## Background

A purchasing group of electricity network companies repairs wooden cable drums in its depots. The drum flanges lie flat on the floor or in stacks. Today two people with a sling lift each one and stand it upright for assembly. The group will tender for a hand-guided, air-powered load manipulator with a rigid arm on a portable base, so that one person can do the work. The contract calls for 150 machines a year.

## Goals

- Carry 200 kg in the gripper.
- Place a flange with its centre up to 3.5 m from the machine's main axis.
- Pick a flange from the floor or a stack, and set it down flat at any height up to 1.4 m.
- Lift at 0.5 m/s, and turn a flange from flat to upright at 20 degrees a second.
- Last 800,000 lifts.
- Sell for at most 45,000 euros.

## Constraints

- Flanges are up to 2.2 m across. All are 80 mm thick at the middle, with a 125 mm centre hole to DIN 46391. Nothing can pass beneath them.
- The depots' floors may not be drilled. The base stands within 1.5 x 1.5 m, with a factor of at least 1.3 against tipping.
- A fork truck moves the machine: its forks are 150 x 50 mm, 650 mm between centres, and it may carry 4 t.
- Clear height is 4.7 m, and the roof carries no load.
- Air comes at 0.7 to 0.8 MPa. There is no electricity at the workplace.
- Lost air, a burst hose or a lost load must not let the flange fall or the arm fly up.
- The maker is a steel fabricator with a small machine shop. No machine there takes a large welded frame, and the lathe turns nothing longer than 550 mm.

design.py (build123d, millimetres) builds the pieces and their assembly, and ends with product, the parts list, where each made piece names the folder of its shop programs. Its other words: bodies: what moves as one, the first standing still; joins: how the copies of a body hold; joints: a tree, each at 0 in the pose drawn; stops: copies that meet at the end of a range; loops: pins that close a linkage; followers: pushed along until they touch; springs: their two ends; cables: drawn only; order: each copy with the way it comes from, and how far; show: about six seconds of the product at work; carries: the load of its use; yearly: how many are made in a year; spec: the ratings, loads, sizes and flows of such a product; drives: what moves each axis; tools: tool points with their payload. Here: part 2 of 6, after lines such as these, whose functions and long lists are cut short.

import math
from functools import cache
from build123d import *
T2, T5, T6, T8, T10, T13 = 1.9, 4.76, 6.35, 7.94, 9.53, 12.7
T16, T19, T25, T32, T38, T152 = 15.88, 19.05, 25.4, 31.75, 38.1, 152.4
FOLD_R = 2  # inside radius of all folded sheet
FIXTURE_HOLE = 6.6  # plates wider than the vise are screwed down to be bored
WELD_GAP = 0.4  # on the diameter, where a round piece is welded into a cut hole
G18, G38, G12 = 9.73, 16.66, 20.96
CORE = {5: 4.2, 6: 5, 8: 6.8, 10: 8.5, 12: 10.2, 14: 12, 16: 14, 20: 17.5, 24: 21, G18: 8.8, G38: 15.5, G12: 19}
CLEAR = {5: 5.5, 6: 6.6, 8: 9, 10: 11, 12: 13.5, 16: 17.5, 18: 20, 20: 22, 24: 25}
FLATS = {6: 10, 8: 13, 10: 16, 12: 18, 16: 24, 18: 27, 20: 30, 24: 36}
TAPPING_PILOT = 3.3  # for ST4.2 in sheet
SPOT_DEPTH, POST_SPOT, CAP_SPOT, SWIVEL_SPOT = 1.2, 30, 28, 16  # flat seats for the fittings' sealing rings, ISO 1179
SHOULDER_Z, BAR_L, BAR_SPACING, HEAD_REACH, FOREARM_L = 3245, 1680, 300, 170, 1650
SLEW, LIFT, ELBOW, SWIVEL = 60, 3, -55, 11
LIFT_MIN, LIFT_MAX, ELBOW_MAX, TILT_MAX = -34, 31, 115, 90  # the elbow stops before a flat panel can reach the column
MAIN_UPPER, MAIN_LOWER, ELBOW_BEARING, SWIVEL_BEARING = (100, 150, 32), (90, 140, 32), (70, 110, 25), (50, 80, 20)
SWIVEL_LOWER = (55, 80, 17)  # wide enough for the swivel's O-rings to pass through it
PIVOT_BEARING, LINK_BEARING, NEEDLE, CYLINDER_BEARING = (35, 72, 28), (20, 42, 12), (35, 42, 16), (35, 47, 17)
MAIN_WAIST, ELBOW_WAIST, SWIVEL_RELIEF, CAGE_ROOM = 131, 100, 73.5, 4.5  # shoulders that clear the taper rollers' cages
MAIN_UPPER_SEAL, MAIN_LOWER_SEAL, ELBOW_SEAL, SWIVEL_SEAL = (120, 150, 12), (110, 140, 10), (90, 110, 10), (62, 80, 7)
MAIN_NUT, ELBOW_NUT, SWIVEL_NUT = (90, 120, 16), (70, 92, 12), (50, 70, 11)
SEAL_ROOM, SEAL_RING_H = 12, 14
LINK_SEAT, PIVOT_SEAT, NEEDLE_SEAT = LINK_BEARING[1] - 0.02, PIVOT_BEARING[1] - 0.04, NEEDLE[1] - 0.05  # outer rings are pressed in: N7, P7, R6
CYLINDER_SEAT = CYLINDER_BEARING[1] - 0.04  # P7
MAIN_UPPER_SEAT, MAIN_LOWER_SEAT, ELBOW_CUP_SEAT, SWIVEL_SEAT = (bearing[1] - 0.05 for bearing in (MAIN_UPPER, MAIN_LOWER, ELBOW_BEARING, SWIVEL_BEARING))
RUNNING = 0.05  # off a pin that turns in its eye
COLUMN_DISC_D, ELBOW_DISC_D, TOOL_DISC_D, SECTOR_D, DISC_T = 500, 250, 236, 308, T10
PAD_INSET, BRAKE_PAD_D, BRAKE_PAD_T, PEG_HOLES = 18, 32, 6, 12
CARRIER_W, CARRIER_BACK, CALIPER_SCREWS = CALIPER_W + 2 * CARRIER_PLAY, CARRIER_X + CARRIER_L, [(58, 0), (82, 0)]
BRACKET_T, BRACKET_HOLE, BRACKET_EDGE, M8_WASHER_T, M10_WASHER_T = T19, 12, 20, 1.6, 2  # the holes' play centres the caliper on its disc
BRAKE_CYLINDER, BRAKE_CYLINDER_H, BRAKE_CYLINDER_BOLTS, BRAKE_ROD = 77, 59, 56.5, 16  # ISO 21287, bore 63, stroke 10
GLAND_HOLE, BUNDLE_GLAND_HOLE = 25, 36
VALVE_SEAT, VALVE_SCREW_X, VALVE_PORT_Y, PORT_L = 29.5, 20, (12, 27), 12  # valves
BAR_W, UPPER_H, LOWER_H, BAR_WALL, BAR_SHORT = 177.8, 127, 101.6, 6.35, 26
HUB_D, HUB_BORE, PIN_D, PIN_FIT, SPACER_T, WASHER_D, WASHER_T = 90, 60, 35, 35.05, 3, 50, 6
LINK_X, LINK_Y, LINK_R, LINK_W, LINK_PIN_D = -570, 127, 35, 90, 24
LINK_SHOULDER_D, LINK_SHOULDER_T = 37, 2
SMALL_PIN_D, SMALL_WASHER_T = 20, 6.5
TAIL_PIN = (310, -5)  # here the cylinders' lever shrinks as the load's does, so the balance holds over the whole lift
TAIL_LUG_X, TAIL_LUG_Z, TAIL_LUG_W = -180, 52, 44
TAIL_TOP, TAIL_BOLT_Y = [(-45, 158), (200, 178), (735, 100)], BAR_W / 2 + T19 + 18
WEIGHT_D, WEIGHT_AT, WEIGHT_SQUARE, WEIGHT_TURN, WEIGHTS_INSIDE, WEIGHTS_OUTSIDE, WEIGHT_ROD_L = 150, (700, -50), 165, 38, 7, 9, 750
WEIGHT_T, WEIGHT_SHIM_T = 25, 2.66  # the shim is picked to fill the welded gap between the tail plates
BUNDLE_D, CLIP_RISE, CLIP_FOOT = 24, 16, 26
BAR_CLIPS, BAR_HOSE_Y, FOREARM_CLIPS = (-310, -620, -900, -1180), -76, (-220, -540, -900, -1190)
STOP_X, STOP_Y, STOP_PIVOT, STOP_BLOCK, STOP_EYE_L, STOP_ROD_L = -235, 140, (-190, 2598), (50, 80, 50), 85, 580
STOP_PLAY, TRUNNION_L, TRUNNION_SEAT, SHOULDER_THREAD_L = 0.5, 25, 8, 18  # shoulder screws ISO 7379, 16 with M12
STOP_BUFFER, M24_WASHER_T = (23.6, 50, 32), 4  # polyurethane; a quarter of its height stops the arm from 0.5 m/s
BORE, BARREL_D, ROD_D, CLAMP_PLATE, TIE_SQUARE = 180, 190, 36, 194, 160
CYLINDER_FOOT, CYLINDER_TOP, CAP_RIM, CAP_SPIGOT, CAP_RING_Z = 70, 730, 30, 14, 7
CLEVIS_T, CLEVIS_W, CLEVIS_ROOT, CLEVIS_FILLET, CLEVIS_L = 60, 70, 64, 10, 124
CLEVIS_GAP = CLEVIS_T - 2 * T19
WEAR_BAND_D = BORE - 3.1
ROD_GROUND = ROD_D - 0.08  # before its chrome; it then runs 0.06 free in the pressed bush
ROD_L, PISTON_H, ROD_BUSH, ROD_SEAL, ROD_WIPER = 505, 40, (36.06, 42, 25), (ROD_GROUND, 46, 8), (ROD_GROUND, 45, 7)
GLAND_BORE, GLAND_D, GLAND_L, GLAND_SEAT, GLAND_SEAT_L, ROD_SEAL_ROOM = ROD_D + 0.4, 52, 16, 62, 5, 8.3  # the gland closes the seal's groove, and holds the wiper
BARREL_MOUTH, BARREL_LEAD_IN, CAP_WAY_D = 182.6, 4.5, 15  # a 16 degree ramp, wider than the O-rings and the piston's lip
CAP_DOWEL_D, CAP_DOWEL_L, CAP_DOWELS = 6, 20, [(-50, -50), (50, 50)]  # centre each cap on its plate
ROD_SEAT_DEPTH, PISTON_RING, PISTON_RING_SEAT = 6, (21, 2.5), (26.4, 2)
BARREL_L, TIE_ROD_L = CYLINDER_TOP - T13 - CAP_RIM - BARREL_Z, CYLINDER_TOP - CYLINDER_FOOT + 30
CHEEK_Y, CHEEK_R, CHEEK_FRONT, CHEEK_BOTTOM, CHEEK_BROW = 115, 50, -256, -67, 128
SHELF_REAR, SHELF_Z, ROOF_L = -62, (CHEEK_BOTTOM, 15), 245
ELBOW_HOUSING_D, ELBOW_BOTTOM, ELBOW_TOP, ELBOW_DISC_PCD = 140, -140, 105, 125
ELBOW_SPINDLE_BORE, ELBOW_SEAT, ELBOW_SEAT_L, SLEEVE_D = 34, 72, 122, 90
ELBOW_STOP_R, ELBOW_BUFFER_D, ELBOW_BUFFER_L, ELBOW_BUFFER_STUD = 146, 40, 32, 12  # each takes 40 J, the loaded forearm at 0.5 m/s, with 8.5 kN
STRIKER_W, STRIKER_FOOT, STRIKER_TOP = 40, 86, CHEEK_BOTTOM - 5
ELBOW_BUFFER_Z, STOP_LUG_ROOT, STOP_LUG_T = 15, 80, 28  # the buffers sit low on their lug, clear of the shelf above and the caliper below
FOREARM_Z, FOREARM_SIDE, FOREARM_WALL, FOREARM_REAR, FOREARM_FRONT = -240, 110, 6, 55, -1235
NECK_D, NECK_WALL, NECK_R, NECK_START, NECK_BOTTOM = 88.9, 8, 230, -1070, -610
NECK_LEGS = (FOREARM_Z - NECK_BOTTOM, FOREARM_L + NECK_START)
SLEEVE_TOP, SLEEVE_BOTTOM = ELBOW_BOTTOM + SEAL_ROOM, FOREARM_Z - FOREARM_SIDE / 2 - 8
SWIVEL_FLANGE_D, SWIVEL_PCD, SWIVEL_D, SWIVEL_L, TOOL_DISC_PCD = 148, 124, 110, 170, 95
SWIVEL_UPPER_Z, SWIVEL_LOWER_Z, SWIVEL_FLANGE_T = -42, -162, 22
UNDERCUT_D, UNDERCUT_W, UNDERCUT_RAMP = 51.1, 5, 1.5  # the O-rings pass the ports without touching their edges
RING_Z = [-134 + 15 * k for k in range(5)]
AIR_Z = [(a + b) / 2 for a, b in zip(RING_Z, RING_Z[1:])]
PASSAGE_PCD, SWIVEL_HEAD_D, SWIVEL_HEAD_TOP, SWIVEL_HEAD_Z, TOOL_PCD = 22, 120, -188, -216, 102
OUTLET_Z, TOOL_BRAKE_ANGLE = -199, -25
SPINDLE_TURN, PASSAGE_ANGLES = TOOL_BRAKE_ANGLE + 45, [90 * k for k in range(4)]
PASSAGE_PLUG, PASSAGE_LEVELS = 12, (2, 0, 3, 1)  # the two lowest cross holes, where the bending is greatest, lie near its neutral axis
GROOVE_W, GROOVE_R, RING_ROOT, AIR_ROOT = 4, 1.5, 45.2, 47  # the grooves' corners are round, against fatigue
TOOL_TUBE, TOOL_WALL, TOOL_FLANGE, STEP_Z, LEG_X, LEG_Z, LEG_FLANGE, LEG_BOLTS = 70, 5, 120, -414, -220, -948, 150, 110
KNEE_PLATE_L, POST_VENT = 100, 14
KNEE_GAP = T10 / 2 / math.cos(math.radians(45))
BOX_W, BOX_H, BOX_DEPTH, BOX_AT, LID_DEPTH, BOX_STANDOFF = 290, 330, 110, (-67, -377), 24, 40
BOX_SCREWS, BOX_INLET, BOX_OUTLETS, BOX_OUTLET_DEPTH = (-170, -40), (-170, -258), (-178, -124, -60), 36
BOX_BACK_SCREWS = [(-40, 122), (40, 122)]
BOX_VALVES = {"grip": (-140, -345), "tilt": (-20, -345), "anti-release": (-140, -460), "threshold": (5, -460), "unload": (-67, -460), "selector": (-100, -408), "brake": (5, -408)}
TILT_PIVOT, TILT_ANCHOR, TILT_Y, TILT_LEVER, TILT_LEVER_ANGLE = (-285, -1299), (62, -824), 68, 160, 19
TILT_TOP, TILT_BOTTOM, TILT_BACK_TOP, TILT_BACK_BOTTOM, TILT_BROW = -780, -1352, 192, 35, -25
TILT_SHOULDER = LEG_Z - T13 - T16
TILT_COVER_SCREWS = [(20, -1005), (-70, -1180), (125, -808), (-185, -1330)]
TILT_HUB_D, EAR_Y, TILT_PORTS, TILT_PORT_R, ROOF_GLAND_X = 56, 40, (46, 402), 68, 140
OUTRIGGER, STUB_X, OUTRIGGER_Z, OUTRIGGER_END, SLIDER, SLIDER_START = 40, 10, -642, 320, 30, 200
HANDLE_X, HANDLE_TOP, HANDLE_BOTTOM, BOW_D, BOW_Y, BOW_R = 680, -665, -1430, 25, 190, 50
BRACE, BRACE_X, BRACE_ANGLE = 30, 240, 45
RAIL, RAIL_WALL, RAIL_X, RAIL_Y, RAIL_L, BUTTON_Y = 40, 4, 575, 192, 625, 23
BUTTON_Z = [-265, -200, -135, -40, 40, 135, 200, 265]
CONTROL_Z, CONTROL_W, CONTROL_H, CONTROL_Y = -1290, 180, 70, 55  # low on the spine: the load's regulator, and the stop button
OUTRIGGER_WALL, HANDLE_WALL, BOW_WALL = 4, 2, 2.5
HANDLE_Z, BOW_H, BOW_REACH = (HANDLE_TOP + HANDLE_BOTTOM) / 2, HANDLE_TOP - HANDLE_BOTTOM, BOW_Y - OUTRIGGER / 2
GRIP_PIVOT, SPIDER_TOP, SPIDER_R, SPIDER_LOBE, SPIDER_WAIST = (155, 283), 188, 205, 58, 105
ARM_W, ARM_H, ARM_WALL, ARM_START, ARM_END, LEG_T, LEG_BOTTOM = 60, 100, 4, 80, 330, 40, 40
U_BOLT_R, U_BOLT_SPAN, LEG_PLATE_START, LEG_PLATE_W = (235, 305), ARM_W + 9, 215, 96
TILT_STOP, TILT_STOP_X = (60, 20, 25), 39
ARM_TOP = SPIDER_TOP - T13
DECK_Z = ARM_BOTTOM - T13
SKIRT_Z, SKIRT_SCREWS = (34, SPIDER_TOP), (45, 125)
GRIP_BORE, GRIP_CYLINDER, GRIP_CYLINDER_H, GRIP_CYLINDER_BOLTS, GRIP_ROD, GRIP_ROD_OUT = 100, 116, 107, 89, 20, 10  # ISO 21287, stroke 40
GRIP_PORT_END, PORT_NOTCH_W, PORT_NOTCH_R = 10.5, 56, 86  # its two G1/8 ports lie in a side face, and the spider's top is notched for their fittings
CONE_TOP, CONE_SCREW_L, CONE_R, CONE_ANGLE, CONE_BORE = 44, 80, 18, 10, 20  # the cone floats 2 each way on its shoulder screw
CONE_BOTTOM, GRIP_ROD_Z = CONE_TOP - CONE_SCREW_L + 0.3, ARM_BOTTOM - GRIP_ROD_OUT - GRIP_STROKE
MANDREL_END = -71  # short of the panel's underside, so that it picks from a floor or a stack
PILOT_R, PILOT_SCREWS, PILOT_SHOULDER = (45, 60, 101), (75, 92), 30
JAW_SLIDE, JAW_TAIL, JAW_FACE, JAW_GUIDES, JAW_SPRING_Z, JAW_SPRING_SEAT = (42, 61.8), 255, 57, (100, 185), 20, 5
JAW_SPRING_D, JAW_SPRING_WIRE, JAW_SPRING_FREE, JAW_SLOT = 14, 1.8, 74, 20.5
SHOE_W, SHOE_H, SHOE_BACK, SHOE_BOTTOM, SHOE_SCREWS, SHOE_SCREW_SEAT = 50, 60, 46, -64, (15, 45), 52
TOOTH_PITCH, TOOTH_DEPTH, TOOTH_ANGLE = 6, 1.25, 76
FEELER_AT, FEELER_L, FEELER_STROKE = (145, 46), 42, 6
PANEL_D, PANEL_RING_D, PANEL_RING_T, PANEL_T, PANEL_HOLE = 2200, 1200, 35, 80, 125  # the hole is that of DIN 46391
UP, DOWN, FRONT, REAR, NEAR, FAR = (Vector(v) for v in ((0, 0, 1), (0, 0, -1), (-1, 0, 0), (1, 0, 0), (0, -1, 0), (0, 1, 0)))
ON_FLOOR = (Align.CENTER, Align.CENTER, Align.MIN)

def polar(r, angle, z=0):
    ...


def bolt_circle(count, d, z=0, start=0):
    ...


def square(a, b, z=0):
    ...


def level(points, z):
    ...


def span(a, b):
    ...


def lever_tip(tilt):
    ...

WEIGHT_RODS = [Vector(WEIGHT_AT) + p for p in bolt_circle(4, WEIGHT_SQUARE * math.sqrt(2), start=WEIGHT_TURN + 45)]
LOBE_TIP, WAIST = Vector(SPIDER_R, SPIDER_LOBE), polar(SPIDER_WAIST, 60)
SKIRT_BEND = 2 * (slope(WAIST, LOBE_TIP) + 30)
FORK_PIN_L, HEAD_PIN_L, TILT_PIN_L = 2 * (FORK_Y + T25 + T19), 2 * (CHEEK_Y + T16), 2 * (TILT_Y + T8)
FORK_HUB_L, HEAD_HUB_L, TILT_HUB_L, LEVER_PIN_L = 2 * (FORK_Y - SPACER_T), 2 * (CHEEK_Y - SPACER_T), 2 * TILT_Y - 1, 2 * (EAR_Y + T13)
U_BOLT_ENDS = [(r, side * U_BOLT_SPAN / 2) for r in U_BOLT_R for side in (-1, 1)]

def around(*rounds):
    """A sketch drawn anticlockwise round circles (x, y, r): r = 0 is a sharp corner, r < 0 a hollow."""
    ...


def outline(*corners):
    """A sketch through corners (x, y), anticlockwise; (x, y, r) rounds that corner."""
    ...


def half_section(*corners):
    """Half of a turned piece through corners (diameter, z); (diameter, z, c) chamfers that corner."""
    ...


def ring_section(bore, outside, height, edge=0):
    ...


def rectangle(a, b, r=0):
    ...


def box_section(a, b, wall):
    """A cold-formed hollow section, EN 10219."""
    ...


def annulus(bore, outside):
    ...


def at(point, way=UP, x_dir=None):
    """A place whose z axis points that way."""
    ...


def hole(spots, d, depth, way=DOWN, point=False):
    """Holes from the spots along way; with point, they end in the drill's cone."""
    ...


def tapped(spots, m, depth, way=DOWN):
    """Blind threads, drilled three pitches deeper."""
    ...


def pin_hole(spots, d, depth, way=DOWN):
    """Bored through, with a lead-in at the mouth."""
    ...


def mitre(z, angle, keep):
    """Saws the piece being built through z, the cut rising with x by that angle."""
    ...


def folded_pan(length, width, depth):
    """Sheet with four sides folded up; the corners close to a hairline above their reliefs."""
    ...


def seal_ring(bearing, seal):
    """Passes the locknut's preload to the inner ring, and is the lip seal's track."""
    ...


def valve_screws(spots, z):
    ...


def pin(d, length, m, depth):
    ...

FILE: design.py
def make_tail_plate():
    x, z = TAIL_PIN
    with BuildPart() as part:
        extrude(outline((-205, 92, 10), (-205, -60, 10), (-145, -60, 30), (-40, -100, 100), (75, -85, 80), (165, -30, 80), (x - 62, z - 12, 20), (x - 28, z - 48, 35),
                        (x + 32, z - 48, 35), (x + 68, z - 12, 20), (580, -100, 60), (670, -215, 45), (880, -50, 45),
                        (*TAIL_TOP[2], 45), (*TAIL_TOP[1], 150), (*TAIL_TOP[0], 150)), T19, UP)
        hole([(0, 0, T19)], HUB_D + WELD_GAP, T19)
        pin_hole(level([TAIL_PIN], T19), CYLINDER_SEAT, T19)
        hole([(-15, 100, T19)], 20, T19)  # for a lifting shackle
        hole([p + UP * T19 for p in WEIGHT_RODS], 20.5, T19)
        hole([(x + side, 60, T19) for side in (-60, 60)], FIXTURE_HOLE, T19)
    return part.part


def make_tail_web():
    with BuildPart() as part:
        extrude(rectangle(235, BAR_W), T10, UP)
    return part.part


def make_tail_lug():
    with BuildPart() as part:
        extrude(outline((-TAIL_LUG_W / 2, 0), (TAIL_LUG_W / 2, 0), (16, 37, 8), (-16, 37, 8)), T13, UP)
        hole([(0, 18, T13)], CLEAR[12], T13)
    return part.part


def make_tail_strap():
    """Lies under the upper bar; two bolts draw the tail plates' front ends down to it."""
    with BuildPart() as part:
        extrude(rectangle(TAIL_LUG_W, 2 * (TAIL_BOLT_Y + 19), 8), T19, UP)
        hole([(0, y, T19) for y in (-TAIL_BOLT_Y, TAIL_BOLT_Y)], CLEAR[12], T19)
    return part.part


def make_counterweight():
    with BuildPart() as part:
        revolve(ring_section(20.5, WEIGHT_D, WEIGHT_T, 2), Axis.Z)
    return part.part


def make_weight_shim():
    with BuildPart() as part:
        extrude(annulus(21, 60), WEIGHT_SHIM_T)
    return part.part


def make_root_plate():
    with BuildPart() as part:
        extrude(around((0, 0, 60), (-225, 36, 0), (-265, -26, 10)), T10, UP)
        hole([(0, 0, T10)], HUB_D + WELD_GAP, T10)
    return part.part


def make_brake_sector():
    """The far root plate, with the lift brake's track."""
    with BuildPart() as part:
        with BuildSketch():
            add(around((0, 0, 60), (STOP_X, 0, 36)))
            with BuildLine():
                track = CenterArc((0, 0), SECTOR_D / 2, 180 + 90 + LIFT_MIN - LIFT - 8, LIFT_MAX - LIFT_MIN + 2 * LIFT + 16)
                Polyline(track @ 1, (50, -20), (-70, -20), track @ 0)
            make_face()
        extrude(amount=T10, dir=UP)
        hole([(0, 0, T10)], HUB_D + WELD_GAP, T10)
    return part.part


def make_link():
    mid, waist = -BAR_SPACING / 2, 600
    with BuildPart() as part:
        extrude(around((0, 0, LINK_R), (waist - LINK_W / 2, mid, waist), (0, -BAR_SPACING, LINK_R), (LINK_W / 2 - waist, mid, waist)), T16, UP)
        eyes = [(0, 0, T16), (0, -BAR_SPACING, T16)]
        hole(eyes, LINK_SHOULDER_D, T16)
        hole(eyes, LINK_SEAT, T16 - LINK_SHOULDER_T)
        chamfer([edge for edge in part.edges().group_by(Axis.Z)[-1].filter_by(GeomType.CIRCLE) if math.isclose(edge.radius, LINK_SEAT / 2)], 0.3)
    return part.part


def make_link_pin():
    end, d, journal = LINK_Y + LINK_BEARING[2], LINK_PIN_D, LINK_BEARING[0]
    with BuildPart() as part:
        revolve(half_section((0, -end), (journal, -end, 0.8), (journal, -LINK_Y), (d, -LINK_Y, 0.3), (d, LINK_Y, 0.3), (journal, LINK_Y), (journal, end, 0.8), (0, end)), Axis.Z)
        for way in (UP, DOWN):
            tapped([-way * end], 10, 22, way)
    return part.part


# ======== Balance cylinders

def make_cylinder_barrel():
    """Honed, with a lead-in for the seals at each end."""
    with BuildPart() as part:
        revolve(half_section((BARREL_MOUTH, 0), (BARREL_D, 0), (BARREL_D, BARREL_L), (BARREL_MOUTH, BARREL_L), (BORE, BARREL_L - BARREL_LEAD_IN), (BORE, BARREL_LEAD_IN)), Axis.Z)
    return part.part


def cap_rim():
    """A cap from its outer face over the rim, along the spigot and its O-ring groove (cord 3)."""
    d, groove, z = BORE - 0.1, BORE - 4.8, CAP_RIM + CAP_RING_Z
    return [(BARREL_D, 0, 1), (BARREL_D, CAP_RIM), (d, CAP_RIM), (d, z - 2), (groove, z - 2), (groove, z + 2), (d, z + 2), (d, CAP_RIM + CAP_SPIGOT, 1.5)]


def cap_holes():
    """Two dowel holes in the outer face, G1/2 in the rim, and the way from it into the barrel."""
    hole(level(CAP_DOWELS, 0), CAP_DOWEL_D, CAP_DOWEL_L / 2, UP, point=True)
    hole([(BARREL_D / 2, 0, CAP_RIM / 2)], CAP_SPOT, SPOT_DEPTH, FRONT)
    tapped([(BARREL_D / 2, 0, CAP_RIM / 2)], G12, 17, FRONT)
    hole([(BARREL_D / 2, 0, CAP_RIM / 2)], CAP_WAY_D, 38, FRONT, point=True)
    hole([(BARREL_D / 2 - 32, 0, CAP_RIM + CAP_SPIGOT)], CAP_WAY_D - 1, CAP_SPIGOT + CAP_RIM / 2 - 1, point=True)


def make_bottom_cap():
    with BuildPart() as part:
        revolve(half_section((0, 0), *cap_rim(), (0, CAP_RIM + CAP_SPIGOT)), Axis.Z)
        cap_holes()
    return part.part


def make_rod_cap():
    top, seat, floor = CAP_RIM + CAP_SPIGOT, ROD_BUSH[1] - 0.06, GLAND_SEAT_L + ROD_SEAL_ROOM
    with BuildPart() as part:
        revolve(half_section((GLAND_SEAT, 0, 0.5), *cap_rim(), (seat, top, 0.5), (seat, top - ROD_BUSH[2]), (ROD_D + 2, top - ROD_BUSH[2]),
                             (ROD_D + 2, floor), (ROD_SEAL[1], floor), (ROD_SEAL[1], GLAND_SEAT_L, 0.5), (GLAND_SEAT, GLAND_SEAT_L)), Axis.Z)
        cap_holes()
    return part.part


def make_rod_gland():
    """Its flange is centred in the rod cap and backs the seal; its neck stands out through the top plate, and sheds the dust."""
    heel, flange, floor = 0.1 - GLAND_SEAT_L, GLAND_SEAT - 0.06, GLAND_L - ROD_WIPER[2]
    with BuildPart() as part:
        revolve(half_section((GLAND_BORE, heel), (flange, heel, 0.5), (flange, 0), (GLAND_D, 0), (GLAND_D, GLAND_L, 1),
                             (ROD_WIPER[1], GLAND_L, 0.5), (ROD_WIPER[1], floor), (GLAND_BORE, floor)), Axis.Z)
    return part.part


def clamp_plate(bore=0):
    with BuildPart() as part:
        extrude(rectangle(CLAMP_PLATE, CLAMP_PLATE, 12), T13, UP)
        hole(square(TIE_SQUARE, TIE_SQUARE, T13), CLEAR[12], T13)
        hole(level(CAP_DOWELS, T13), CAP_DOWEL_D + 0.1, T13)
        if bore:
            hole([(0, 0, T13)], bore, T13)
    return part.part


def make_bottom_plate():
    return clamp_plate()


def make_top_plate():
    return clamp_plate(GLAND_D + 1)


def make_cylinder_eye():
    with BuildPart() as part:
        extrude(around((0, 0, 45), (88, CYLINDER_FOOT, 0), (-88, CYLINDER_FOOT, 0)), T19, UP)
        pin_hole([(0, 0, T19)], CYLINDER_SEAT, T19)
    return part.part


def make_piston():
    """An O-ring under the rod's end shuts the bolt's hole."""
    d, floor, (ring_d, ring_depth) = BORE - 1, PISTON_H - ROD_SEAT_DEPTH, PISTON_RING_SEAT
    with BuildPart() as part:
        revolve(half_section((20.5, 0), (d, 0, 1), (d, 5), (WEAR_BAND_D, 5), (WEAR_BAND_D, 15), (d, 15), (d, 22), (BORE - 14, 22), (BORE - 14, 32), (d, 32),
                             (d, PISTON_H, 1), (ROD_D + 0.1, PISTON_H, 0.5), (ROD_D + 0.1, floor), (ring_d, floor), (ring_d, floor - ring_depth), (20.5, floor - ring_depth)), Axis.Z)
    return part.part


def make_piston_rod():
    return pin(ROD_GROUND, ROD_L, 20, 36)


def make_clevis():
    r = CLEVIS_W / 2
    with BuildPart() as part:
        extrude(Plane.XZ * around((0, 0, r), (-r, -CLEVIS_L, 0), (r, -CLEVIS_L, 0)), CLEVIS_T / 2, both=True)
        slot = outline((-CLEVIS_GAP / 2, -CLEVIS_ROOT, CLEVIS_FILLET), (CLEVIS_GAP / 2, -CLEVIS_ROOT, CLEVIS_FILLET), (CLEVIS_GAP / 2, CLEVIS_W), (-CLEVIS_GAP / 2, CLEVIS_W))
        extrude(Plane.YZ * slot, CLEVIS_W, both=True, mode=Mode.SUBTRACT)
        pin_hole([(0, -CLEVIS_T / 2, 0)], PIN_FIT, CLEVIS_T, FAR)
        tapped([(0, 0, -CLEVIS_L)], 20, 26, UP)
    return part.part


# ======== Head and elbow

def make_cheek():
    with BuildPart() as part:
        extrude(around((CHEEK_FRONT, CHEEK_BOTTOM, 0), (CHEEK_R - 35, CHEEK_BOTTOM + 35, 35), (0, BAR_SPACING, CHEEK_R), (CHEEK_FRONT, CHEEK_BROW, 0)), T16, UP)
        pin_hole([(0, 0, T16), (0, BAR_SPACING, T16)], PIN_FIT, T16)
        hole([(x, SHELF_Z[0] + T19 / 2, T16) for x in (CHEEK_FRONT + 25, SHELF_REAR - 25)], FIXTURE_HOLE, T16)
    return part.part


def make_head_shelf():
    front, rear = CHEEK_FRONT + HEAD_REACH, SHELF_REAR + HEAD_REACH
    with BuildPart() as part:
        extrude(outline((front, -CHEEK_Y), (rear, -CHEEK_Y), (rear, CHEEK_Y), (front, CHEEK_Y)), T19, UP)
        hole([(0, 0, T19)], ELBOW_HOUSING_D + WELD_GAP, T19)
    return part.part


def make_head_roof():
    with BuildPart() as part:
        extrude(rectangle(ROOF_L, 2 * CHEEK_Y), T6, UP)
    return part.part


def make_elbow_housing():
    seat, deep, waist = ELBOW_CUP_SEAT, SEAL_ROOM + ELBOW_BEARING[2], ELBOW_WAIST  # seats
    with BuildPart() as part:
        revolve(half_section((seat, ELBOW_BOTTOM, 1), (ELBOW_HOUSING_D, ELBOW_BOTTOM, 1), (ELBOW_HOUSING_D, ELBOW_TOP, 1), (seat, ELBOW_TOP, 1),
                             (seat, ELBOW_TOP - deep), (waist, ELBOW_TOP - deep), (waist, ELBOW_BOTTOM + deep), (seat, ELBOW_BOTTOM + deep)), Axis.Z)
        tapped(bolt_circle(6, ELBOW_DISC_PCD, ELBOW_BOTTOM), 6, 14, UP)
    return part.part


def make_elbow_spindle():
    """Hollow for the hoses, pressed into the forearm's sleeve from below."""
    d, press, nut = ELBOW_BEARING[0], ELBOW_SEAT + 0.07, ELBOW_TOP - SEAL_ROOM + SEAL_RING_H
    foot, seat, top = SLEEVE_BOTTOM - 10, SLEEVE_BOTTOM + ELBOW_SEAT_L, nut + ELBOW_NUT[2] + 3
    with BuildPart() as part:
        revolve(half_section((ELBOW_SPINDLE_BORE, foot, 3), (SLEEVE_D, foot, 2), (SLEEVE_D, SLEEVE_BOTTOM), (press, SLEEVE_BOTTOM), (press, seat - 6), (d, seat - 2),
                             (d, nut - 5), (d - 3, nut - 5), (d - 3, nut), (d, nut), (d, top, 1.5), (ELBOW_SPINDLE_BORE, top, 3)), Axis.Z)
    return part.part


def make_elbow_seal_ring():
    return seal_ring(ELBOW_BEARING, ELBOW_SEAL)


def on_stop(side, r, aside):
    """A place on the head: at r along the forearm as it lies at that end of its swing, and aside from it toward the head's middle."""
    return Vector(r, -side * aside).rotate(Axis.Z, side * (180 - ELBOW_MAX))


BUFFER_FACE = STRIKER_W / 2 + ELBOW_BUFFER_L
BUFFER_SEATS = [(on_stop(side, ELBOW_STOP_R, BUFFER_FACE) + UP * ELBOW_BUFFER_Z, on_stop(side, 0, -1)) for side in (-1, 1)]  # and the way that each faces


def make_elbow_stop_lug():
    """Welded under the head's lower shelf, it carries a buffer for each end of the swing."""
    end = ELBOW_STOP_R + ELBOW_BUFFER_D / 2
    half = [on_stop(1, end, BUFFER_FACE + STOP_LUG_T), on_stop(1, end, BUFFER_FACE), on_stop(1, STOP_LUG_ROOT, BUFFER_FACE)]
    with BuildPart() as part:
        extrude(outline(*[(p.X, p.Y) for p in half], *[(p.X, -p.Y) for p in half[::-1]]), T38, UP)
        for seat, way in BUFFER_SEATS:
            tapped([seat], 8, ELBOW_BUFFER_STUD + 2, -way)
    return part.part


def make_elbow_striker():
    """Stands across the forearm's top, clear of the brake disc, and meets the buffers."""
    h = STRIKER_TOP - FOREARM_Z - FOREARM_SIDE / 2
    half = [(STRIKER_FOOT / 2, 0), (STRIKER_FOOT / 2, 10), (STRIKER_W / 2, h - ELBOW_BUFFER_D), (STRIKER_W / 2, h)]
    with BuildPart() as part:
        extrude(outline(*half, *[(-x, y) for x, y in half[::-1]]), T32, UP)
    return part.part


# ======== Forearm

def make_forearm_box():
    half = FOREARM_SIDE / 2
    with BuildPart() as part:
        extrude(Plane.YZ.offset(FOREARM_REAR) * box_section(FOREARM_SIDE, FOREARM_SIDE, FOREARM_WALL), FOREARM_REAR - FOREARM_FRONT, FRONT)
        hole([(0, 0, half)], SLEEVE_D + WELD_GAP, FOREARM_SIDE)
        hole([(x, CLIP_FOOT, -half) for x in FOREARM_CLIPS], 6, FOREARM_WALL, UP)
        hole([(-76, -half, 25)], 10, FOREARM_WALL, FAR)  # vents the welded box
    return part.part


def make_forearm_sleeve():
    seat, mouth = SLEEVE_BOTTOM + ELBOW_SEAT_L, ELBOW_SEAT + 2
    with BuildPart() as part:
        revolve(half_section((ELBOW_SEAT, SLEEVE_BOTTOM, 1), (SLEEVE_D, SLEEVE_BOTTOM, 0.5), (SLEEVE_D, SLEEVE_TOP, 1), (mouth, SLEEVE_TOP, 0.5), (mouth, seat), (ELBOW_SEAT, seat)), Axis.Z)
    return part.part


def forearm_plate(side, r, bore=0):
    with BuildPart() as part:
        extrude(rectangle(side, side, r), T10, UP)
        if bore:
            hole([(0, 0, T10)], bore, T10)
    return part.part


def make_forearm_end():
    return forearm_plate(FOREARM_SIDE, 2 * FOREARM_WALL)


def make_forearm_mouth():
    return forearm_plate(FOREARM_SIDE, 2 * FOREARM_WALL, NECK_D + WELD_GAP)


def make_neck_collar():
    return forearm_plate(FOREARM_SIDE - 2 * FOREARM_WALL - 1, FOREARM_WALL + 1, NECK_D - 2 * NECK_WALL)  # centres the neck's inner end


def make_gooseneck():
    drop, reach = NECK_LEGS
    with BuildPart() as part:
        with BuildLine(Plane.XZ):
            FilletPolyline((0, 0), (0, drop), (reach, drop), radius=NECK_R)
        sweep(annulus(NECK_D - 2 * NECK_WALL, NECK_D))
    return part.part


def make_neck_flange():
    with BuildPart() as part:
        extrude(annulus(60, SWIVEL_FLANGE_D), T13)
        hole(bolt_circle(6, SWIVEL_PCD, T13), CLEAR[10], T13)
    return part.part


# ======== Tool swivel

NUT_ACCESS = Vector(0, SWIVEL_FLANGE_D / 2, SWIVEL_UPPER_Z + SWIVEL_BEARING[2] + SWIVEL_NUT[2] / 2)  # a key reaches the locknut's grub screw here


def make_swivel_housing():
    seat, bore, lower, upper, t = SWIVEL_SEAT, SWIVEL_BEARING[0] + 0.15, SWIVEL_LOWER_Z + SWIVEL_LOWER[2], SWIVEL_UPPER_Z, SWIVEL_FLANGE_T
    w, mouth = UNDERCUT_W / 2, UNDERCUT_W / 2 + UNDERCUT_RAMP
    undercuts = [p for z in AIR_Z[::-1] for p in ((bore, z + mouth), (UNDERCUT_D, z + w), (UNDERCUT_D, z - w), (bore, z - mouth))]
    with BuildPart() as part:
        revolve(half_section((seat, -SWIVEL_L, 1), (SWIVEL_D, -SWIVEL_L, 1), (SWIVEL_D, -t), (SWIVEL_FLANGE_D, -t, 1), (SWIVEL_FLANGE_D, 0, 1), (seat, 0, 1),
                             (seat, upper), (SWIVEL_RELIEF, upper), (SWIVEL_RELIEF, upper - CAGE_ROOM), (bore, upper - CAGE_ROOM, 1), *undercuts,
                             (bore, lower + CAGE_ROOM + 3), (bore + 2, lower + CAGE_ROOM), (SWIVEL_RELIEF, lower + CAGE_ROOM), (SWIVEL_RELIEF, lower), (seat, lower)), Axis.Z)
        hole(bolt_circle(6, SWIVEL_PCD), 10, t)
        tapped(bolt_circle(6, TOOL_DISC_PCD, -SWIVEL_L), 6, 14, UP)
        ports = [(0, -SWIVEL_D / 2, z) for z in AIR_Z]
        hole(ports, SWIVEL_SPOT, SPOT_DEPTH, FAR)
        tapped(ports, G18, 11, FAR)
        hole(ports, 4, SWIVEL_D / 2, FAR)
        hole([NUT_ACCESS], 6, 10, NEAR)
        hole([NUT_ACCESS], CORE[6], SWIVEL_FLANGE_D / 2, NEAR)
    return part.part


SPINDLE_GROOVES = sorted([(z, RING_ROOT) for z in RING_Z] + [(z, AIR_ROOT) for z in AIR_Z + [SWIVEL_UPPER_Z + SWIVEL_BEARING[2] - GROOVE_W / 2]])  # the last is the thread's relief

def make_swivel_spindle():
    """Four air passages, each from a groove between two O-rings to a port in the head."""
    d, nut, track = SWIVEL_BEARING[0], SWIVEL_UPPER_Z + SWIVEL_BEARING[2], SWIVEL_SEAL[0]
    top, seat, step = nut + SWIVEL_NUT[2] + 4, SWIVEL_LOWER[0], SWIVEL_LOWER_Z + SWIVEL_LOWER[2] + 0.5
    with BuildPart() as part:
        revolve(half_section((0, SWIVEL_HEAD_Z), (SWIVEL_HEAD_D, SWIVEL_HEAD_Z, 1), (SWIVEL_HEAD_D, SWIVEL_HEAD_TOP, 1), (track, SWIVEL_HEAD_TOP, 3), (track, SWIVEL_LOWER_Z, 1),
                             (seat, SWIVEL_LOWER_Z), (seat, step), (d, step + CAGE_ROOM), (d, top, 1.2), (0, top)), Axis.Z)
        for z, root in SPINDLE_GROOVES:
            revolve(Plane.XZ * Pos(root / 2 + GROOVE_W, z) * rectangle(2 * GROOVE_W, GROOVE_W, GROOVE_R), Axis.Z, mode=Mode.SUBTRACT)
        tapped(bolt_circle(4, TOOL_PCD, SWIVEL_HEAD_Z, -SPINDLE_TURN), 10, 20, UP)
        for angle, z in zip(PASSAGE_ANGLES, [AIR_Z[k] for k in PASSAGE_LEVELS]):
            mouth, inward = polar(PASSAGE_PCD / 2, angle, SWIVEL_HEAD_Z), -polar(1, angle)
            hole([mouth], PASSAGE_PLUG, 14, UP)
            hole([mouth], CORE[PASSAGE_PLUG], z + 2 - SWIVEL_HEAD_Z, UP, point=True)
            hole([polar(d / 2, angle, z)], 3.5, (d - PASSAGE_PCD) / 2, inward)
            hole([polar(SWIVEL_HEAD_D / 2, angle, OUTLET_Z)], SWIVEL_SPOT, SPOT_DEPTH, inward)
            tapped([polar(SWIVEL_HEAD_D / 2, angle, OUTLET_Z)], G18, 11, inward)
            hole([polar(SWIVEL_HEAD_D / 2, angle, OUTLET_Z)], 6, (SWIVEL_HEAD_D - PASSAGE_PCD) / 2, inward)
    return part.part


# ======== Tool post, valve box and tilt housing

def make_tool_flange():
    with BuildPart() as part:
        with BuildSketch():
            Circle(TOOL_FLANGE / 2)
            add(outline((0, CARRIER_W / 2), (75, CARRIER_W / 2), (75, TOOL_FLANGE / 2, 5), (0, TOOL_FLANGE / 2)), rotation=TOOL_BRAKE_ANGLE)  # carries the brake's bracket
        extrude(amount=T13, dir=UP)
        hole(bolt_circle(4, TOOL_PCD, T13), CLEAR[10], T13)
        hole([(0, 0, T13)], POST_VENT, T13)  # vents the post
    return part.part


def mitred_tube(side, wall, length, start=0, end=0, other=None):
    """Along z, with the length on its axis."""
    with BuildPart() as part:
        extrude(Pos(0, 0, -side) * box_section(side, other or side, wall), length + 2 * side)
        mitre(0, start, Keep.TOP)
        mitre(length, end, Keep.BOTTOM)
    return part.part


def make_tool_neck():
    return mitred_tube(TOOL_TUBE, TOOL_WALL, SWIVEL_HEAD_Z - T13 - STEP_Z - KNEE_GAP, start=-45)


def make_knee_plate():
    with BuildPart() as part:
        extrude(rectangle(KNEE_PLATE_L, TOOL_TUBE, 2 * TOOL_WALL), T10, UP)
        hole([(0, 0, T10)], POST_VENT, T10)
    return part.part


def make_tool_step():
    return mitred_tube(TOOL_TUBE, TOOL_WALL, -LEG_X - KNEE_GAP, start=45, end=45)


def make_tool_leg():
    return mitred_tube(TOOL_TUBE, TOOL_WALL, STEP_Z - LEG_Z, end=-45)


def leg_plate(t, d):
    with BuildPart() as part:
        extrude(rectangle(LEG_FLANGE, LEG_FLANGE, 6), t, UP)
        hole(square(LEG_BOLTS, LEG_BOLTS, t), d, t)
    return part.part


def make_leg_flange():
    return leg_plate(T13, CLEAR[12])


def make_housing_flange():
    return leg_plate(T16, 12)


def make_box_standoff():
    with BuildPart() as part:
        Cylinder(15, BOX_STANDOFF, align=ON_FLOOR)
        tapped([(0, 0, BOX_STANDOFF)], 8, 16)
    return part.part


def in_box(x, z):
    """A place of the tool's side view on the valve box's back: there x runs as in the tool, and y downward."""
    return x - BOX_AT[0], BOX_AT[1] - z


BOX_VALVE_SPOTS = [in_box(*spot) for spot in BOX_VALVES.values()]
BOX_SCREW_SPOTS = [in_box(x, STEP_Z) for x in BOX_SCREWS]
LID_SCREW_Z, LID_PLAY = BOX_DEPTH - 9, 0.6


def make_valve_box():
    with BuildPart() as part:
        add(folded_pan(BOX_W, BOX_H, BOX_DEPTH))
        hole(level(BOX_SCREW_SPOTS, T2), CLEAR[8], T2)
        hole(level(BOX_BACK_SCREWS, T2), CLEAR[6], T2)
        hole(level([in_box(*BOX_INLET)], T2), GLAND_HOLE, T2)
        hole([(x - BOX_AT[0], BOX_H / 2, BOX_OUTLET_DEPTH) for x in BOX_OUTLETS], BUNDLE_GLAND_HOLE, T2, NEAR)
        for way in (FRONT, REAR):
            hole([-way * BOX_W / 2 + UP * LID_SCREW_Z], TAPPING_PILOT, T2, way)
    return part.part


LID_W, LID_H, LID_Z = BOX_W + 2 * (T2 + LID_PLAY), BOX_H + 2 * (T2 + LID_PLAY), BOX_DEPTH + FOLD_R + T2


def make_valve_box_lid():
    with BuildPart() as part:
        add(folded_pan(LID_W, LID_H, LID_DEPTH))
        for way in (FRONT, REAR):
            hole([-way * LID_W / 2 + UP * (LID_Z - LID_SCREW_Z)], 4.8, T2, way)
    return part.part


def make_box_valve_plate():
    with BuildPart() as part:
        extrude(outline((-120, -75, 10), (120, -75, 10), (120, 135, 10), (-120, 135, 10)), T6, UP)
        hole(level(BOX_SCREW_SPOTS, T6), CLEAR[8], T6)
        hole(level(BOX_BACK_SCREWS, T6), 6, T6)
        hole(valve_screws(BOX_VALVE_SPOTS, T6), 5, T6)
    return part.part


def make_tilt_side():
    (px, pz), front, rear = TILT_PIVOT, LEG_X - LEG_FLANGE / 2, LEG_X + LEG_FLANGE / 2
    nose = px - (GRIP_PIVOT[1] - SPIDER_TOP - TILT_STOP[2])  # meets the gripper's stop when it stands upright
    with BuildPart() as part:
        extrude(around((px + 35, TILT_BOTTOM, 0), (TILT_BACK_BOTTOM, TILT_BOTTOM, 0), (TILT_BACK_TOP, TILT_TOP, 0), (TILT_BROW, TILT_TOP, 0), (-85, -892, 0), (rear, TILT_SHOULDER, 0),
                       (front, TILT_SHOULDER, 0), (front + 10, -1140, 0), (nose + 10, pz + 116, 10), (px - 22, pz + 66, -12), (px, pz, 38)), T8, UP)
        tip = lever_tip(0)
        extrude(around((tip.X, tip.Y, 40), (tip.X + 55, tip.Y - 20, 40)), T8, UP, mode=Mode.SUBTRACT)  # reaches the lever pin
        pin_hole(level([TILT_PIVOT], T8), PIN_FIT, T8)
        hole(level([TILT_ANCHOR], T8), SMALL_PIN_D, T8)
        hole(level(TILT_COVER_SCREWS, T8), 6, T8)
    return part.part


def make_tilt_cover():
    with BuildPart() as part:
        extrude(outline((-232, TILT_BOTTOM), (TILT_BACK_BOTTOM, TILT_BOTTOM), (TILT_BACK_TOP, TILT_TOP), (TILT_BROW, TILT_TOP), (-85, -892), (-175, -1135, 30), (-245, -1215, 30)), T2, UP)
        hole(level([TILT_ANCHOR], T2), 44, T2)
        hole(level(TILT_COVER_SCREWS, T2), CLEAR[6], T2)
    return part.part


def tilt_web(length, t=T6):
    with BuildPart() as part:
        extrude(outline((0, -TILT_Y), (length, -TILT_Y), (length, TILT_Y), (0, TILT_Y)), t, UP)
    return part.part


def make_tilt_roof():
    with BuildPart() as part:
        add(tilt_web(TILT_BACK_TOP - TILT_BROW - 10, T10))
        hole([(STUB_X - TILT_BROW, 0, T10)], 12, T10)  # vents the handle's stub
        hole([(ROOF_GLAND_X - TILT_BROW, 0, T10)], GLAND_HOLE, T10)
    return part.part


def make_tilt_back():
    return tilt_web(span((TILT_BACK_BOTTOM, TILT_BOTTOM), (TILT_BACK_TOP, TILT_TOP)) - 2)


def make_tilt_front():
    return tilt_web(150)


def make_tilt_pin():
    return pin(PIN_D - RUNNING, TILT_PIN_L, 16, 28)


def make_anchor_pin():
    return pin(SMALL_PIN_D - RUNNING, TILT_PIN_L, 10, 22)


def make_lever_pin():
    return pin(SMALL_PIN_D - RUNNING, LEVER_PIN_L, 10, 22)


# ======== Handle

REGULATOR_Z = -715
BRACE_L = (HANDLE_X - OUTRIGGER / 2 - BRACE_X) / math.cos(math.radians(BRACE_ANGLE))
SPINE_TOP, SPINE_BOTTOM = OUTRIGGER_Z + OUTRIGGER / 2, HANDLE_BOTTOM - OUTRIGGER / 2


def make_handle_stub():
    with BuildPart() as part:
        add(mitred_tube(OUTRIGGER, OUTRIGGER_WALL, OUTRIGGER_Z - TILT_TOP, end=-45))
        hole([(OUTRIGGER / 2, 0, REGULATOR_Z - TILT_TOP + z) for z in (-VALVE_SCREW_X, VALVE_SCREW_X)], 5, OUTRIGGER_WALL, FRONT)
    return part.part


def make_outrigger():
    return mitred_tube(OUTRIGGER, OUTRIGGER_WALL, OUTRIGGER_END - STUB_X, start=45)


def make_outrigger_slider():
    return mitred_tube(SLIDER, HANDLE_WALL, HANDLE_X - OUTRIGGER / 2 - SLIDER_START)


def make_handle_spine():
    return mitred_tube(OUTRIGGER, HANDLE_WALL, SPINE_TOP - SPINE_BOTTOM)


def make_handle_brace():
    return mitred_tube(BRACE, HANDLE_WALL, BRACE_L, start=BRACE_ANGLE - 90, end=BRACE_ANGLE)


def make_handle_bow():
    h = BOW_H / 2
    with BuildPart() as part:
        with BuildLine():
            FilletPolyline((0, -h), (BOW_REACH, -h), (BOW_REACH, h), (0, h), radius=BOW_R)
        sweep(Plane((0, -h, 0), z_dir=REAR) * annulus(BOW_D - 2 * BOW_WALL, BOW_D))
    return part.part


def make_button_rail():
    with BuildPart() as part:
        extrude(outline((0, 0), (RAIL, 0), (RAIL, RAIL_WALL), (RAIL_WALL, RAIL_WALL), (RAIL_WALL, RAIL), (0, RAIL)), RAIL_L / 2, both=True)
        hole([(0, BUTTON_Y, z) for z in BUTTON_Z], 16.5, RAIL_WALL, REAR)
    return part.part


def make_rail_strut():
    reach = HANDLE_X - RAIL_X - math.sqrt((BOW_D / 2) ** 2 - (RAIL_Y - BOW_Y) ** 2)
    with BuildPart() as part:
        extrude(outline((8, -45), (RAIL, -45), (reach, -12), (reach, 18), (RAIL, -8), (8, -8)), T5, UP)
    return part.part


def make_control_plate():
    with BuildPart() as part:
        extrude(rectangle(CONTROL_W, CONTROL_H, 10), T5, UP)
        hole(valve_screws([(-CONTROL_Y, 0)], T5), 5, T5)
        hole([(CONTROL_Y, 0, T5)], 16.5, T5)
    return part.part


# ======== Gripper

def skirt_screws(z):
    """Two along each of the spider's six flanks, with the way that the flank faces."""
    along = (LOBE_TIP - WAIST).normalized()
    out = UP.cross(along)
    half = [(WAIST + along * s + UP * z, out) for s in SKIRT_SCREWS]
    both = half + [(Vector(p.X, -p.Y, p.Z).rotate(Axis.Z, 120), Vector(n.X, -n.Y).rotate(Axis.Z, 120)) for p, n in half]
    return [(p.rotate(Axis.Z, turn), n.rotate(Axis.Z, turn)) for turn in (0, 120, 240) for p, n in both]


def spider_outline():
    lobe = [(Vector(SPIDER_R, -SPIDER_LOBE), 0), (LOBE_TIP, 0), (WAIST, 3)]
    return outline(*[(*tuple(p.rotate(Axis.Z, turn))[:2], r) for turn in (0, 120, 240) for p, r in lobe])


def make_spider_top():
    with BuildPart() as part:
        extrude(spider_outline(), T13, UP)
        extrude(rectangle(GRIP_CYLINDER + 6, GRIP_CYLINDER + 6, 8), T13, UP, mode=Mode.SUBTRACT)
        extrude(Pos(-PORT_NOTCH_R / 2, 0) * rectangle(PORT_NOTCH_R, PORT_NOTCH_W, 8), T13, UP, mode=Mode.SUBTRACT)
        for spot, out in skirt_screws(T13 / 2):
            tapped([spot], 5, 10, -out)
    return part.part


def make_spider_deck():
    with BuildPart() as part:
        extrude(spider_outline(), T13, UP)
        hole([(0, 0, T13)], 34, T13)
        hole(level([FEELER_AT], T13), 12, T13)
        hole([p for r in PILOT_SCREWS for p in bolt_circle(3, 2 * r, T13, 60)], 8, T13)
        hole(square(GRIP_CYLINDER_BOLTS, GRIP_CYLINDER_BOLTS, T13), 8, T13)
        for spot, out in skirt_screws(T13 / 2):
            tapped([spot], 5, 10, -out)
    return part.part


SKIRT_LEG = span(WAIST, LOBE_TIP)
SKIRT_HOLES_Z = (DECK_Z + T13 / 2, ARM_TOP + T13 / 2)


def make_spider_skirt():
    """The outer corner of its fold stands on the z axis, and one leg runs along x."""
    leg, across = polar(1, 180 - SKIRT_BEND), polar(1, 90 - SKIRT_BEND)
    end, inner = leg * SKIRT_LEG, leg * SKIRT_LEG + across * T2
    with BuildPart() as part:
        fold = outline((0, 0, FOLD_R + T2), (SKIRT_LEG, 0), (SKIRT_LEG, T2), (T2 * math.tan(math.radians(SKIRT_BEND / 2)), T2, FOLD_R), (inner.X, inner.Y), (end.X, end.Y))
        extrude(Pos(0, 0, SKIRT_Z[0]) * fold, SKIRT_Z[1] - SKIRT_Z[0], UP)
        for along, way in ((REAR, FAR), (leg, across)):
            hole([along * s + UP * z - way for s in SKIRT_SCREWS for z in SKIRT_HOLES_Z], 6, T2 + 2, way)
    return part.part


def make_gripper_arm():
    return mitred_tube(ARM_H, ARM_WALL, ARM_END - ARM_START, other=ARM_W)


def make_leg_plate():
    """Carries a leg, and is clamped on its arm by two U-bolts."""
    end, w = ARM_END + LEG_T + 8, LEG_PLATE_W / 2
    with BuildPart() as part:
        extrude(outline((LEG_PLATE_START, -w, 8), (end, -w, 8), (end, w, 8), (LEG_PLATE_START, w, 8)), T8, UP)
        hole(level(U_BOLT_ENDS, T8), CLEAR[8], T8)
    return part.part


def make_tilt_stop():
    with BuildPart() as part:
        Box(*TILT_STOP, align=ON_FLOOR)
    return part.part


def make_gripper_leg():
    with BuildPart() as part:
        Box(LEG_T, ARM_W, ARM_TOP - LEG_BOTTOM, align=ON_FLOOR)
        tapped([(0, 0, 0)], 16, 42, UP)
    return part.part


def make_gripper_ear():
    tip = Vector(GRIP_PIVOT) + polar(TILT_LEVER, TILT_LEVER_ANGLE)
    with BuildPart() as part:
        extrude(around((70, SPIDER_TOP, 0), (SPIDER_R - 5, SPIDER_TOP, 0), (tip.X, tip.Y, 24), (*GRIP_PIVOT, 40)), T13, UP)
        hole(level([GRIP_PIVOT], T13), TILT_HUB_D + WELD_GAP, T13)
        hole([tip + UP * T13], SMALL_PIN_D, T13)
    return part.part


def make_tilt_hub():
    """Honed right through after welding, so that its two needle bearings run in line. Drawn cups are held by their press fit alone."""
    end = TILT_HUB_L / 2
    with BuildPart() as part:
        revolve(half_section((NEEDLE_SEAT, -end, 0.8), (TILT_HUB_D, -end, 1), (TILT_HUB_D, end, 1), (NEEDLE_SEAT, end, 0.8)), Axis.Z)
    return part.part


def make_jaw_guide():
    """Seen along the jaw."""
    low, side = JAW_SLIDE[0], JAW_SLOT / 2
    with BuildPart() as part:
        extrude(outline((-26, 6, 6), (26, 6, 6), (26, DECK_Z), (side, DECK_Z), (side, low), (-side, low), (-side, DECK_Z), (-26, DECK_Z)), T13, UP)
        hole([(0, JAW_SPRING_Z, 0)], JAW_SPRING_D + 1, JAW_SPRING_SEAT, UP)
    return part.part


def cone_radius(z):
    return CONE_R + (z - CONE_BOTTOM) * math.tan(math.radians(CONE_ANGLE))


def make_mandrel_cone():
    with BuildPart() as part:
        revolve(half_section((CONE_BORE, CONE_BOTTOM), (2 * CONE_R, CONE_BOTTOM), (2 * cone_radius(CONE_TOP), CONE_TOP, 1), (CONE_BORE, CONE_TOP)), Axis.Z)
    return part.part


def make_thrust_washer():
    with BuildPart() as part:
        revolve(ring_section(12.5, 30, GRIP_ROD_Z - CONE_TOP, 0.5), Axis.Z)
    return part.part


def make_pilot_finger():
    """Three stand between the jaws. They lead the mandrel in, and carry the upright panel, so that the cylinder's rod takes no side load."""
    inner, land, foot = PILOT_R
    with BuildPart() as part:
        extrude(outline((inner, MANDREL_END), (land - 10, MANDREL_END), (land, MANDREL_END + 20), (land, PILOT_SHOULDER, 3), (foot, PILOT_SHOULDER), (foot, DECK_Z), (inner, DECK_Z)), T19, UP)
        hole([(r, DECK_Z, T19 / 2) for r in PILOT_SCREWS], CLEAR[8], DECK_Z - PILOT_SHOULDER, NEAR)
    return part.part


def make_jaw(stock=0):
    """Slides under the deck. Its shoe stands on a ledge, which takes the panel's weight off the screws; stock is left on the wedge for grinding."""
    (low, high), top = JAW_SLIDE, SHOE_BOTTOM + SHOE_H + 0.5
    with BuildPart() as part:
        extrude(outline((CONE_R, MANDREL_END), (JAW_FACE - 6, MANDREL_END), (JAW_FACE, SHOE_BOTTOM), (SHOE_BACK, SHOE_BOTTOM), (SHOE_BACK, top), (JAW_FACE, top),
                        (JAW_FACE, low, 4), (JAW_TAIL, low), (JAW_TAIL, high), (cone_radius(high) - stock, high), (CONE_R, CONE_BOTTOM + stock / math.tan(math.radians(CONE_ANGLE)))), T19, UP)
        hole([(JAW_FACE, JAW_SPRING_Z, T19 / 2)], JAW_SPRING_D + 1, JAW_SPRING_SEAT, FRONT)
        tapped([(SHOE_BACK, SHOE_BOTTOM + z, T19 / 2) for z in SHOE_SCREWS], 6, 13, FRONT)
    return part.part


def make_jaw_shoe():
    """Curved to the panel's hole, with barbs that face upward."""
    crest, root, flank = PANEL_HOLE, PANEL_HOLE - 2 * TOOTH_DEPTH, TOOTH_DEPTH * math.tan(math.radians(TOOTH_ANGLE))
    teeth = [p for z in range(0, SHOE_H, TOOTH_PITCH) for p in ((root, z), (crest, z + flank), (crest, z + TOOTH_PITCH))]
    with BuildPart() as part:
        revolve(half_section((0, 0), *teeth, (0, SHOE_H)), Axis.Z)
        with Locations((SHOE_BACK, 0)):
            Box(crest, SHOE_W, SHOE_H, align=(Align.MIN, Align.CENTER, Align.MIN), mode=Mode.INTERSECT)
        screws = [(crest / 2, 0, z) for z in SHOE_SCREWS]
        hole(screws, CLEAR[6], crest / 2, FRONT)
        hole(screws, 11, crest / 2 - SHOE_SCREW_SEAT, FRONT)
    return part.part


JAW_SPRING_L = JAW_GUIDES[0] - JAW_FACE + 2 * JAW_SPRING_SEAT


def make_jaw_spring():
    with BuildPart() as part:
        extrude(annulus(JAW_SPRING_D - 2 * JAW_SPRING_WIRE, JAW_SPRING_D), JAW_SPRING_L)
    return part.part


# ======== Standard parts

def turned(*corners):
    with BuildPart() as part:
        revolve(half_section(*corners), Axis.Z)
    return part.part


def hexagon(flats, z0, z1):
    """A hexagon with its corners turned off."""
    with BuildPart() as part:
        with BuildSketch(Plane.XY.offset(z0)):
            RegularPolygon(flats / 2, 6, major_radius=False)
        extrude(amount=z1 - z0)
        d, c = 1.16 * flats, 0.06 * flats
        revolve(half_section((0, z0), (flats - 0.1, z0), (d, z0 + c), (d, z1 - c), (flats - 0.1, z1), (0, z1)), Axis.Z, mode=Mode.INTERSECT)
    return part.part


def shank(m, length):
    return turned((0, 0), (m, 0), (m, -length, 0.6), (0, -length))


@cache
def hex_bolt(m, length):
    with BuildPart() as part:
        add(hexagon(FLATS[m], 0, {6: 4, 8: 5.3, 10: 6.4, 12: 7.5, 16: 10, 18: 11.5, 20: 12.5}[m]))
        add(shank(m, length))
    return part.part


def key_socket(flats, top, depth):
    extrude(Pos(0, 0, top) * outline(*[(p.X, p.Y) for p in bolt_circle(6, flats / math.cos(math.radians(30)))]), depth, DOWN, mode=Mode.SUBTRACT)


@cache
def socket_screw(m, length):
    head, key = {5: (8.5, 4), 6: (10, 5), 8: (13, 6), 10: (16, 8), 12: (18, 10), 16: (24, 14)}[m]
    with BuildPart() as part:
        revolve(half_section((0, -length), (m, -length, 0.6), (m, 0), (head, 0), (head, m, m / 10), (0, m)), Axis.Z)
        key_socket(key, m, 0.55 * m)
    return part.part


@cache
def button_screw(m, length):
    head, high, key = {5: (9.5, 2.75, 3), 6: (10.5, 3.3, 4), 10: (17.5, 5.5, 6)}[m]
    with BuildPart() as part:
        revolve(half_section((0, -length), (m, -length, 0.6), (m, 0), (head, 0), (head, 0.45), (0.8 * head, 0.6 * high), (key + 1, high), (0, high)), Axis.Z)
        key_socket(key, high, 0.6 * high)
    return part.part


@cache
def tapping_screw():
    return turned((0, -9.5), (4.2, -9.5, 1), (4.2, 0), (8, 0), (8, 3.1, 1), (0, 3.1))


NUT_H = {8: 6.8, 10: 8.4, 12: 10.8, 18: 15.8, 20: 18, 24: 21.5}
THIN_NUT_H = {12: 6, 16: 8}
WASHER = {8: (8.4, 16, M8_WASHER_T), 10: (10.5, 20, M10_WASHER_T), 16: (17, 30, 3), 20: (21, 37, 3), 24: (25, 44, M24_WASHER_T)}


@cache
def nut(m, high=None, flats=None):
    with BuildPart() as part:
        add(hexagon(flats or FLATS[m], 0, high or NUT_H[m]))
        hole([(0, 0, 0)], m, high or NUT_H[m], UP)
    return part.part


@cache
def ring(bore, outside, height, edge=0):
    with BuildPart() as part:
        revolve(ring_section(bore, outside, height, edge), Axis.Z)
    return part.part


@cache
def threaded_rod(m, length):
    return turned((0, 0), (m, 0), (m, -length, 0.6), (0, -length))


@cache
def dowel(d, length):
    return turned((0, 0), (d, 0, d / 10), (d, length, d / 10), (0, length))


U_BOLT_TOP = ARM_H + T8 + 12


def u_bolt():
    """Square, round an arm whose underside lies at z = 0."""
    y = U_BOLT_SPAN / 2
    with BuildPart() as part:
        with BuildLine(Plane.YZ):
            FilletPolyline((-y, U_BOLT_TOP), (-y, -4), (y, -4), (y, U_BOLT_TOP), radius=10)
        with BuildSketch(Plane.XY.offset(U_BOLT_TOP)), Locations((0, -y)):
            Circle(4)
        sweep()
    return part.part


def grub_screw(m, length):
    with BuildPart() as part:
        add(shank(m, length))
        key_socket(m / 2, 0, m / 2)
    return part.part


@cache
def o_ring(bore, cord):
    with BuildPart() as part:
        Torus((bore + cord) / 2, cord / 2)
    return part.part


def locknut(bore, outside, height):
    with BuildPart() as part:
        revolve(ring_section(bore, outside, height, 1.5), Axis.Z)
        with PolarLocations(outside / 2, 4):
            Box(7, 8, height, align=ON_FLOOR, mode=Mode.SUBTRACT)
    return part.part


@cache
def taper_cone(bore, outside, width):
    """Inner ring and rollers; the wide end is up."""
    return turned((bore, 0, 1), (bore + 0.35 * (outside - bore), 0), (bore + 0.7 * (outside - bore), width), (bore, width, 1))


@cache
def taper_cup(bore, outside, width):
    return turned((bore + 0.35 * (outside - bore) + 0.1, 0), (outside, 0, 0.5), (outside, width, 0.5), (bore + 0.7 * (outside - bore) + 0.1, width))


@cache
def inner_ring(bore, outside, width):
    race = bore + 0.32 * (outside - bore)
    return turned((bore, 0, 0.3), (race, 0), (race, width), (bore, width, 0.3))


@cache
def outer_ring(bore, outside, width):
    with BuildPart() as part:
        revolve(ring_section(bore + 0.32 * (outside - bore) + 0.1, outside, width, 0.3), Axis.Z)
    return part.part


def shoulder_screw(length):
    tip = -length - SHOULDER_THREAD_L
    with BuildPart() as part:
        revolve(half_section((0, tip), (12, tip, 1), (12, -length), (15.97, -length), (15.97, 0), (24, 0), (24, 11, 1), (0, 11)), Axis.Z)
        key_socket(8, 11, 6)
    return part.part


# ======== Bought units

def brake_pad():
    return turned((0, -10), (10, -10, 0.6), (10, 0), (BRAKE_PAD_D, 0), (BRAKE_PAD_D, BRAKE_PAD_T, 0.5), (0, BRAKE_PAD_T))


def ports(spots, way=UP):
    """Push-in collars, on the unit being built."""
    with Locations(*[at(spot, way) for spot in spots]):
        Cylinder(5, PORT_L, align=ON_FLOOR)


def compact_cylinder(side, height, bolts, m, rod, pocket):
    """Stands on its rod end; the rod points down."""
    with BuildPart() as part:
        extrude(rectangle(side, side, 8), height, UP)
        hole(square(bolts, bolts, height), CLEAR[m], height)
        hole(square(bolts, bolts, height), 1.75 * m, m - 1.5)
        hole([(0, 0, 0)], rod + 0.1, pocket, UP)
    return part.part


BRAKE_PORT = Vector(BRAKE_CYLINDER / 2, 0, BRAKE_CYLINDER_H - 14)
GRIP_PORTS = [Vector(-GRIP_CYLINDER / 2, 0, z) for z in (GRIP_CYLINDER_H - GRIP_PORT_END, GRIP_PORT_END)]  # to clamp, and to open


def brake_cylinder():
    with BuildPart() as part:
        add(compact_cylinder(BRAKE_CYLINDER, BRAKE_CYLINDER_H, BRAKE_CYLINDER_BOLTS, 6, BRAKE_ROD, 30))
        ports([BRAKE_PORT], REAR)
    return part.part


def grip_cylinder():
    with BuildPart() as part:
        add(compact_cylinder(GRIP_CYLINDER, GRIP_CYLINDER_H, GRIP_CYLINDER_BOLTS, 8, GRIP_ROD, 78))
        hole(GRIP_PORTS, G18, 10, REAR)
    return part.part


def compact_rod(d, length, m, depth):
    with BuildPart() as part:
        Cylinder(d / 2, length, align=ON_FLOOR)
        hole([(0, 0, 0)], m, depth, UP)
    return part.part


def tilt_cylinder():
    """From its cross tube along z."""
    with BuildPart() as part:
        revolve(half_section((0, 30), (133, 30, 3), (133, 62), (130, 62), (130, 385), (133, 385), (133, 420, 3), (55, 420), (55, 440, 2), (32.1, 440), (32.1, 70), (0, 70)), Axis.Z)
        Box(36, 60, 32, align=ON_FLOOR)
        Cylinder(19, 2 * TILT_Y - 1, rotation=(90, 0, 0))
        hole([(0, -TILT_Y, 0)], SMALL_PIN_D, 2 * TILT_Y, FAR)
        with Locations(*[at((-TILT_PORT_R, 0, z), REAR) for z in TILT_PORTS]):
            Cylinder(10, 6, align=ON_FLOOR)
        hole([(-TILT_PORT_R, 0, z) for z in TILT_PORTS], G18, 10, REAR)
    return part.part


CHECK_INLET, PORT_ELBOW_INLET = Vector(7 + PORT_L, 0, 15), Vector(4 + PORT_L, 0, 12)


def port_check_valve():
    """Screws into a cylinder's port; its collar takes the twin tube of feed and pilot."""
    with BuildPart() as part:
        add(hexagon(14, 0, 6))
        revolve(half_section((0, -7), (G18, -7, 0.6), (G18, 0), (13, 0), (13, 6), (18, 6), (18, 24, 1), (0, 24)), Axis.Z)
        ports([CHECK_INLET - REAR * PORT_L], REAR)
    return part.part
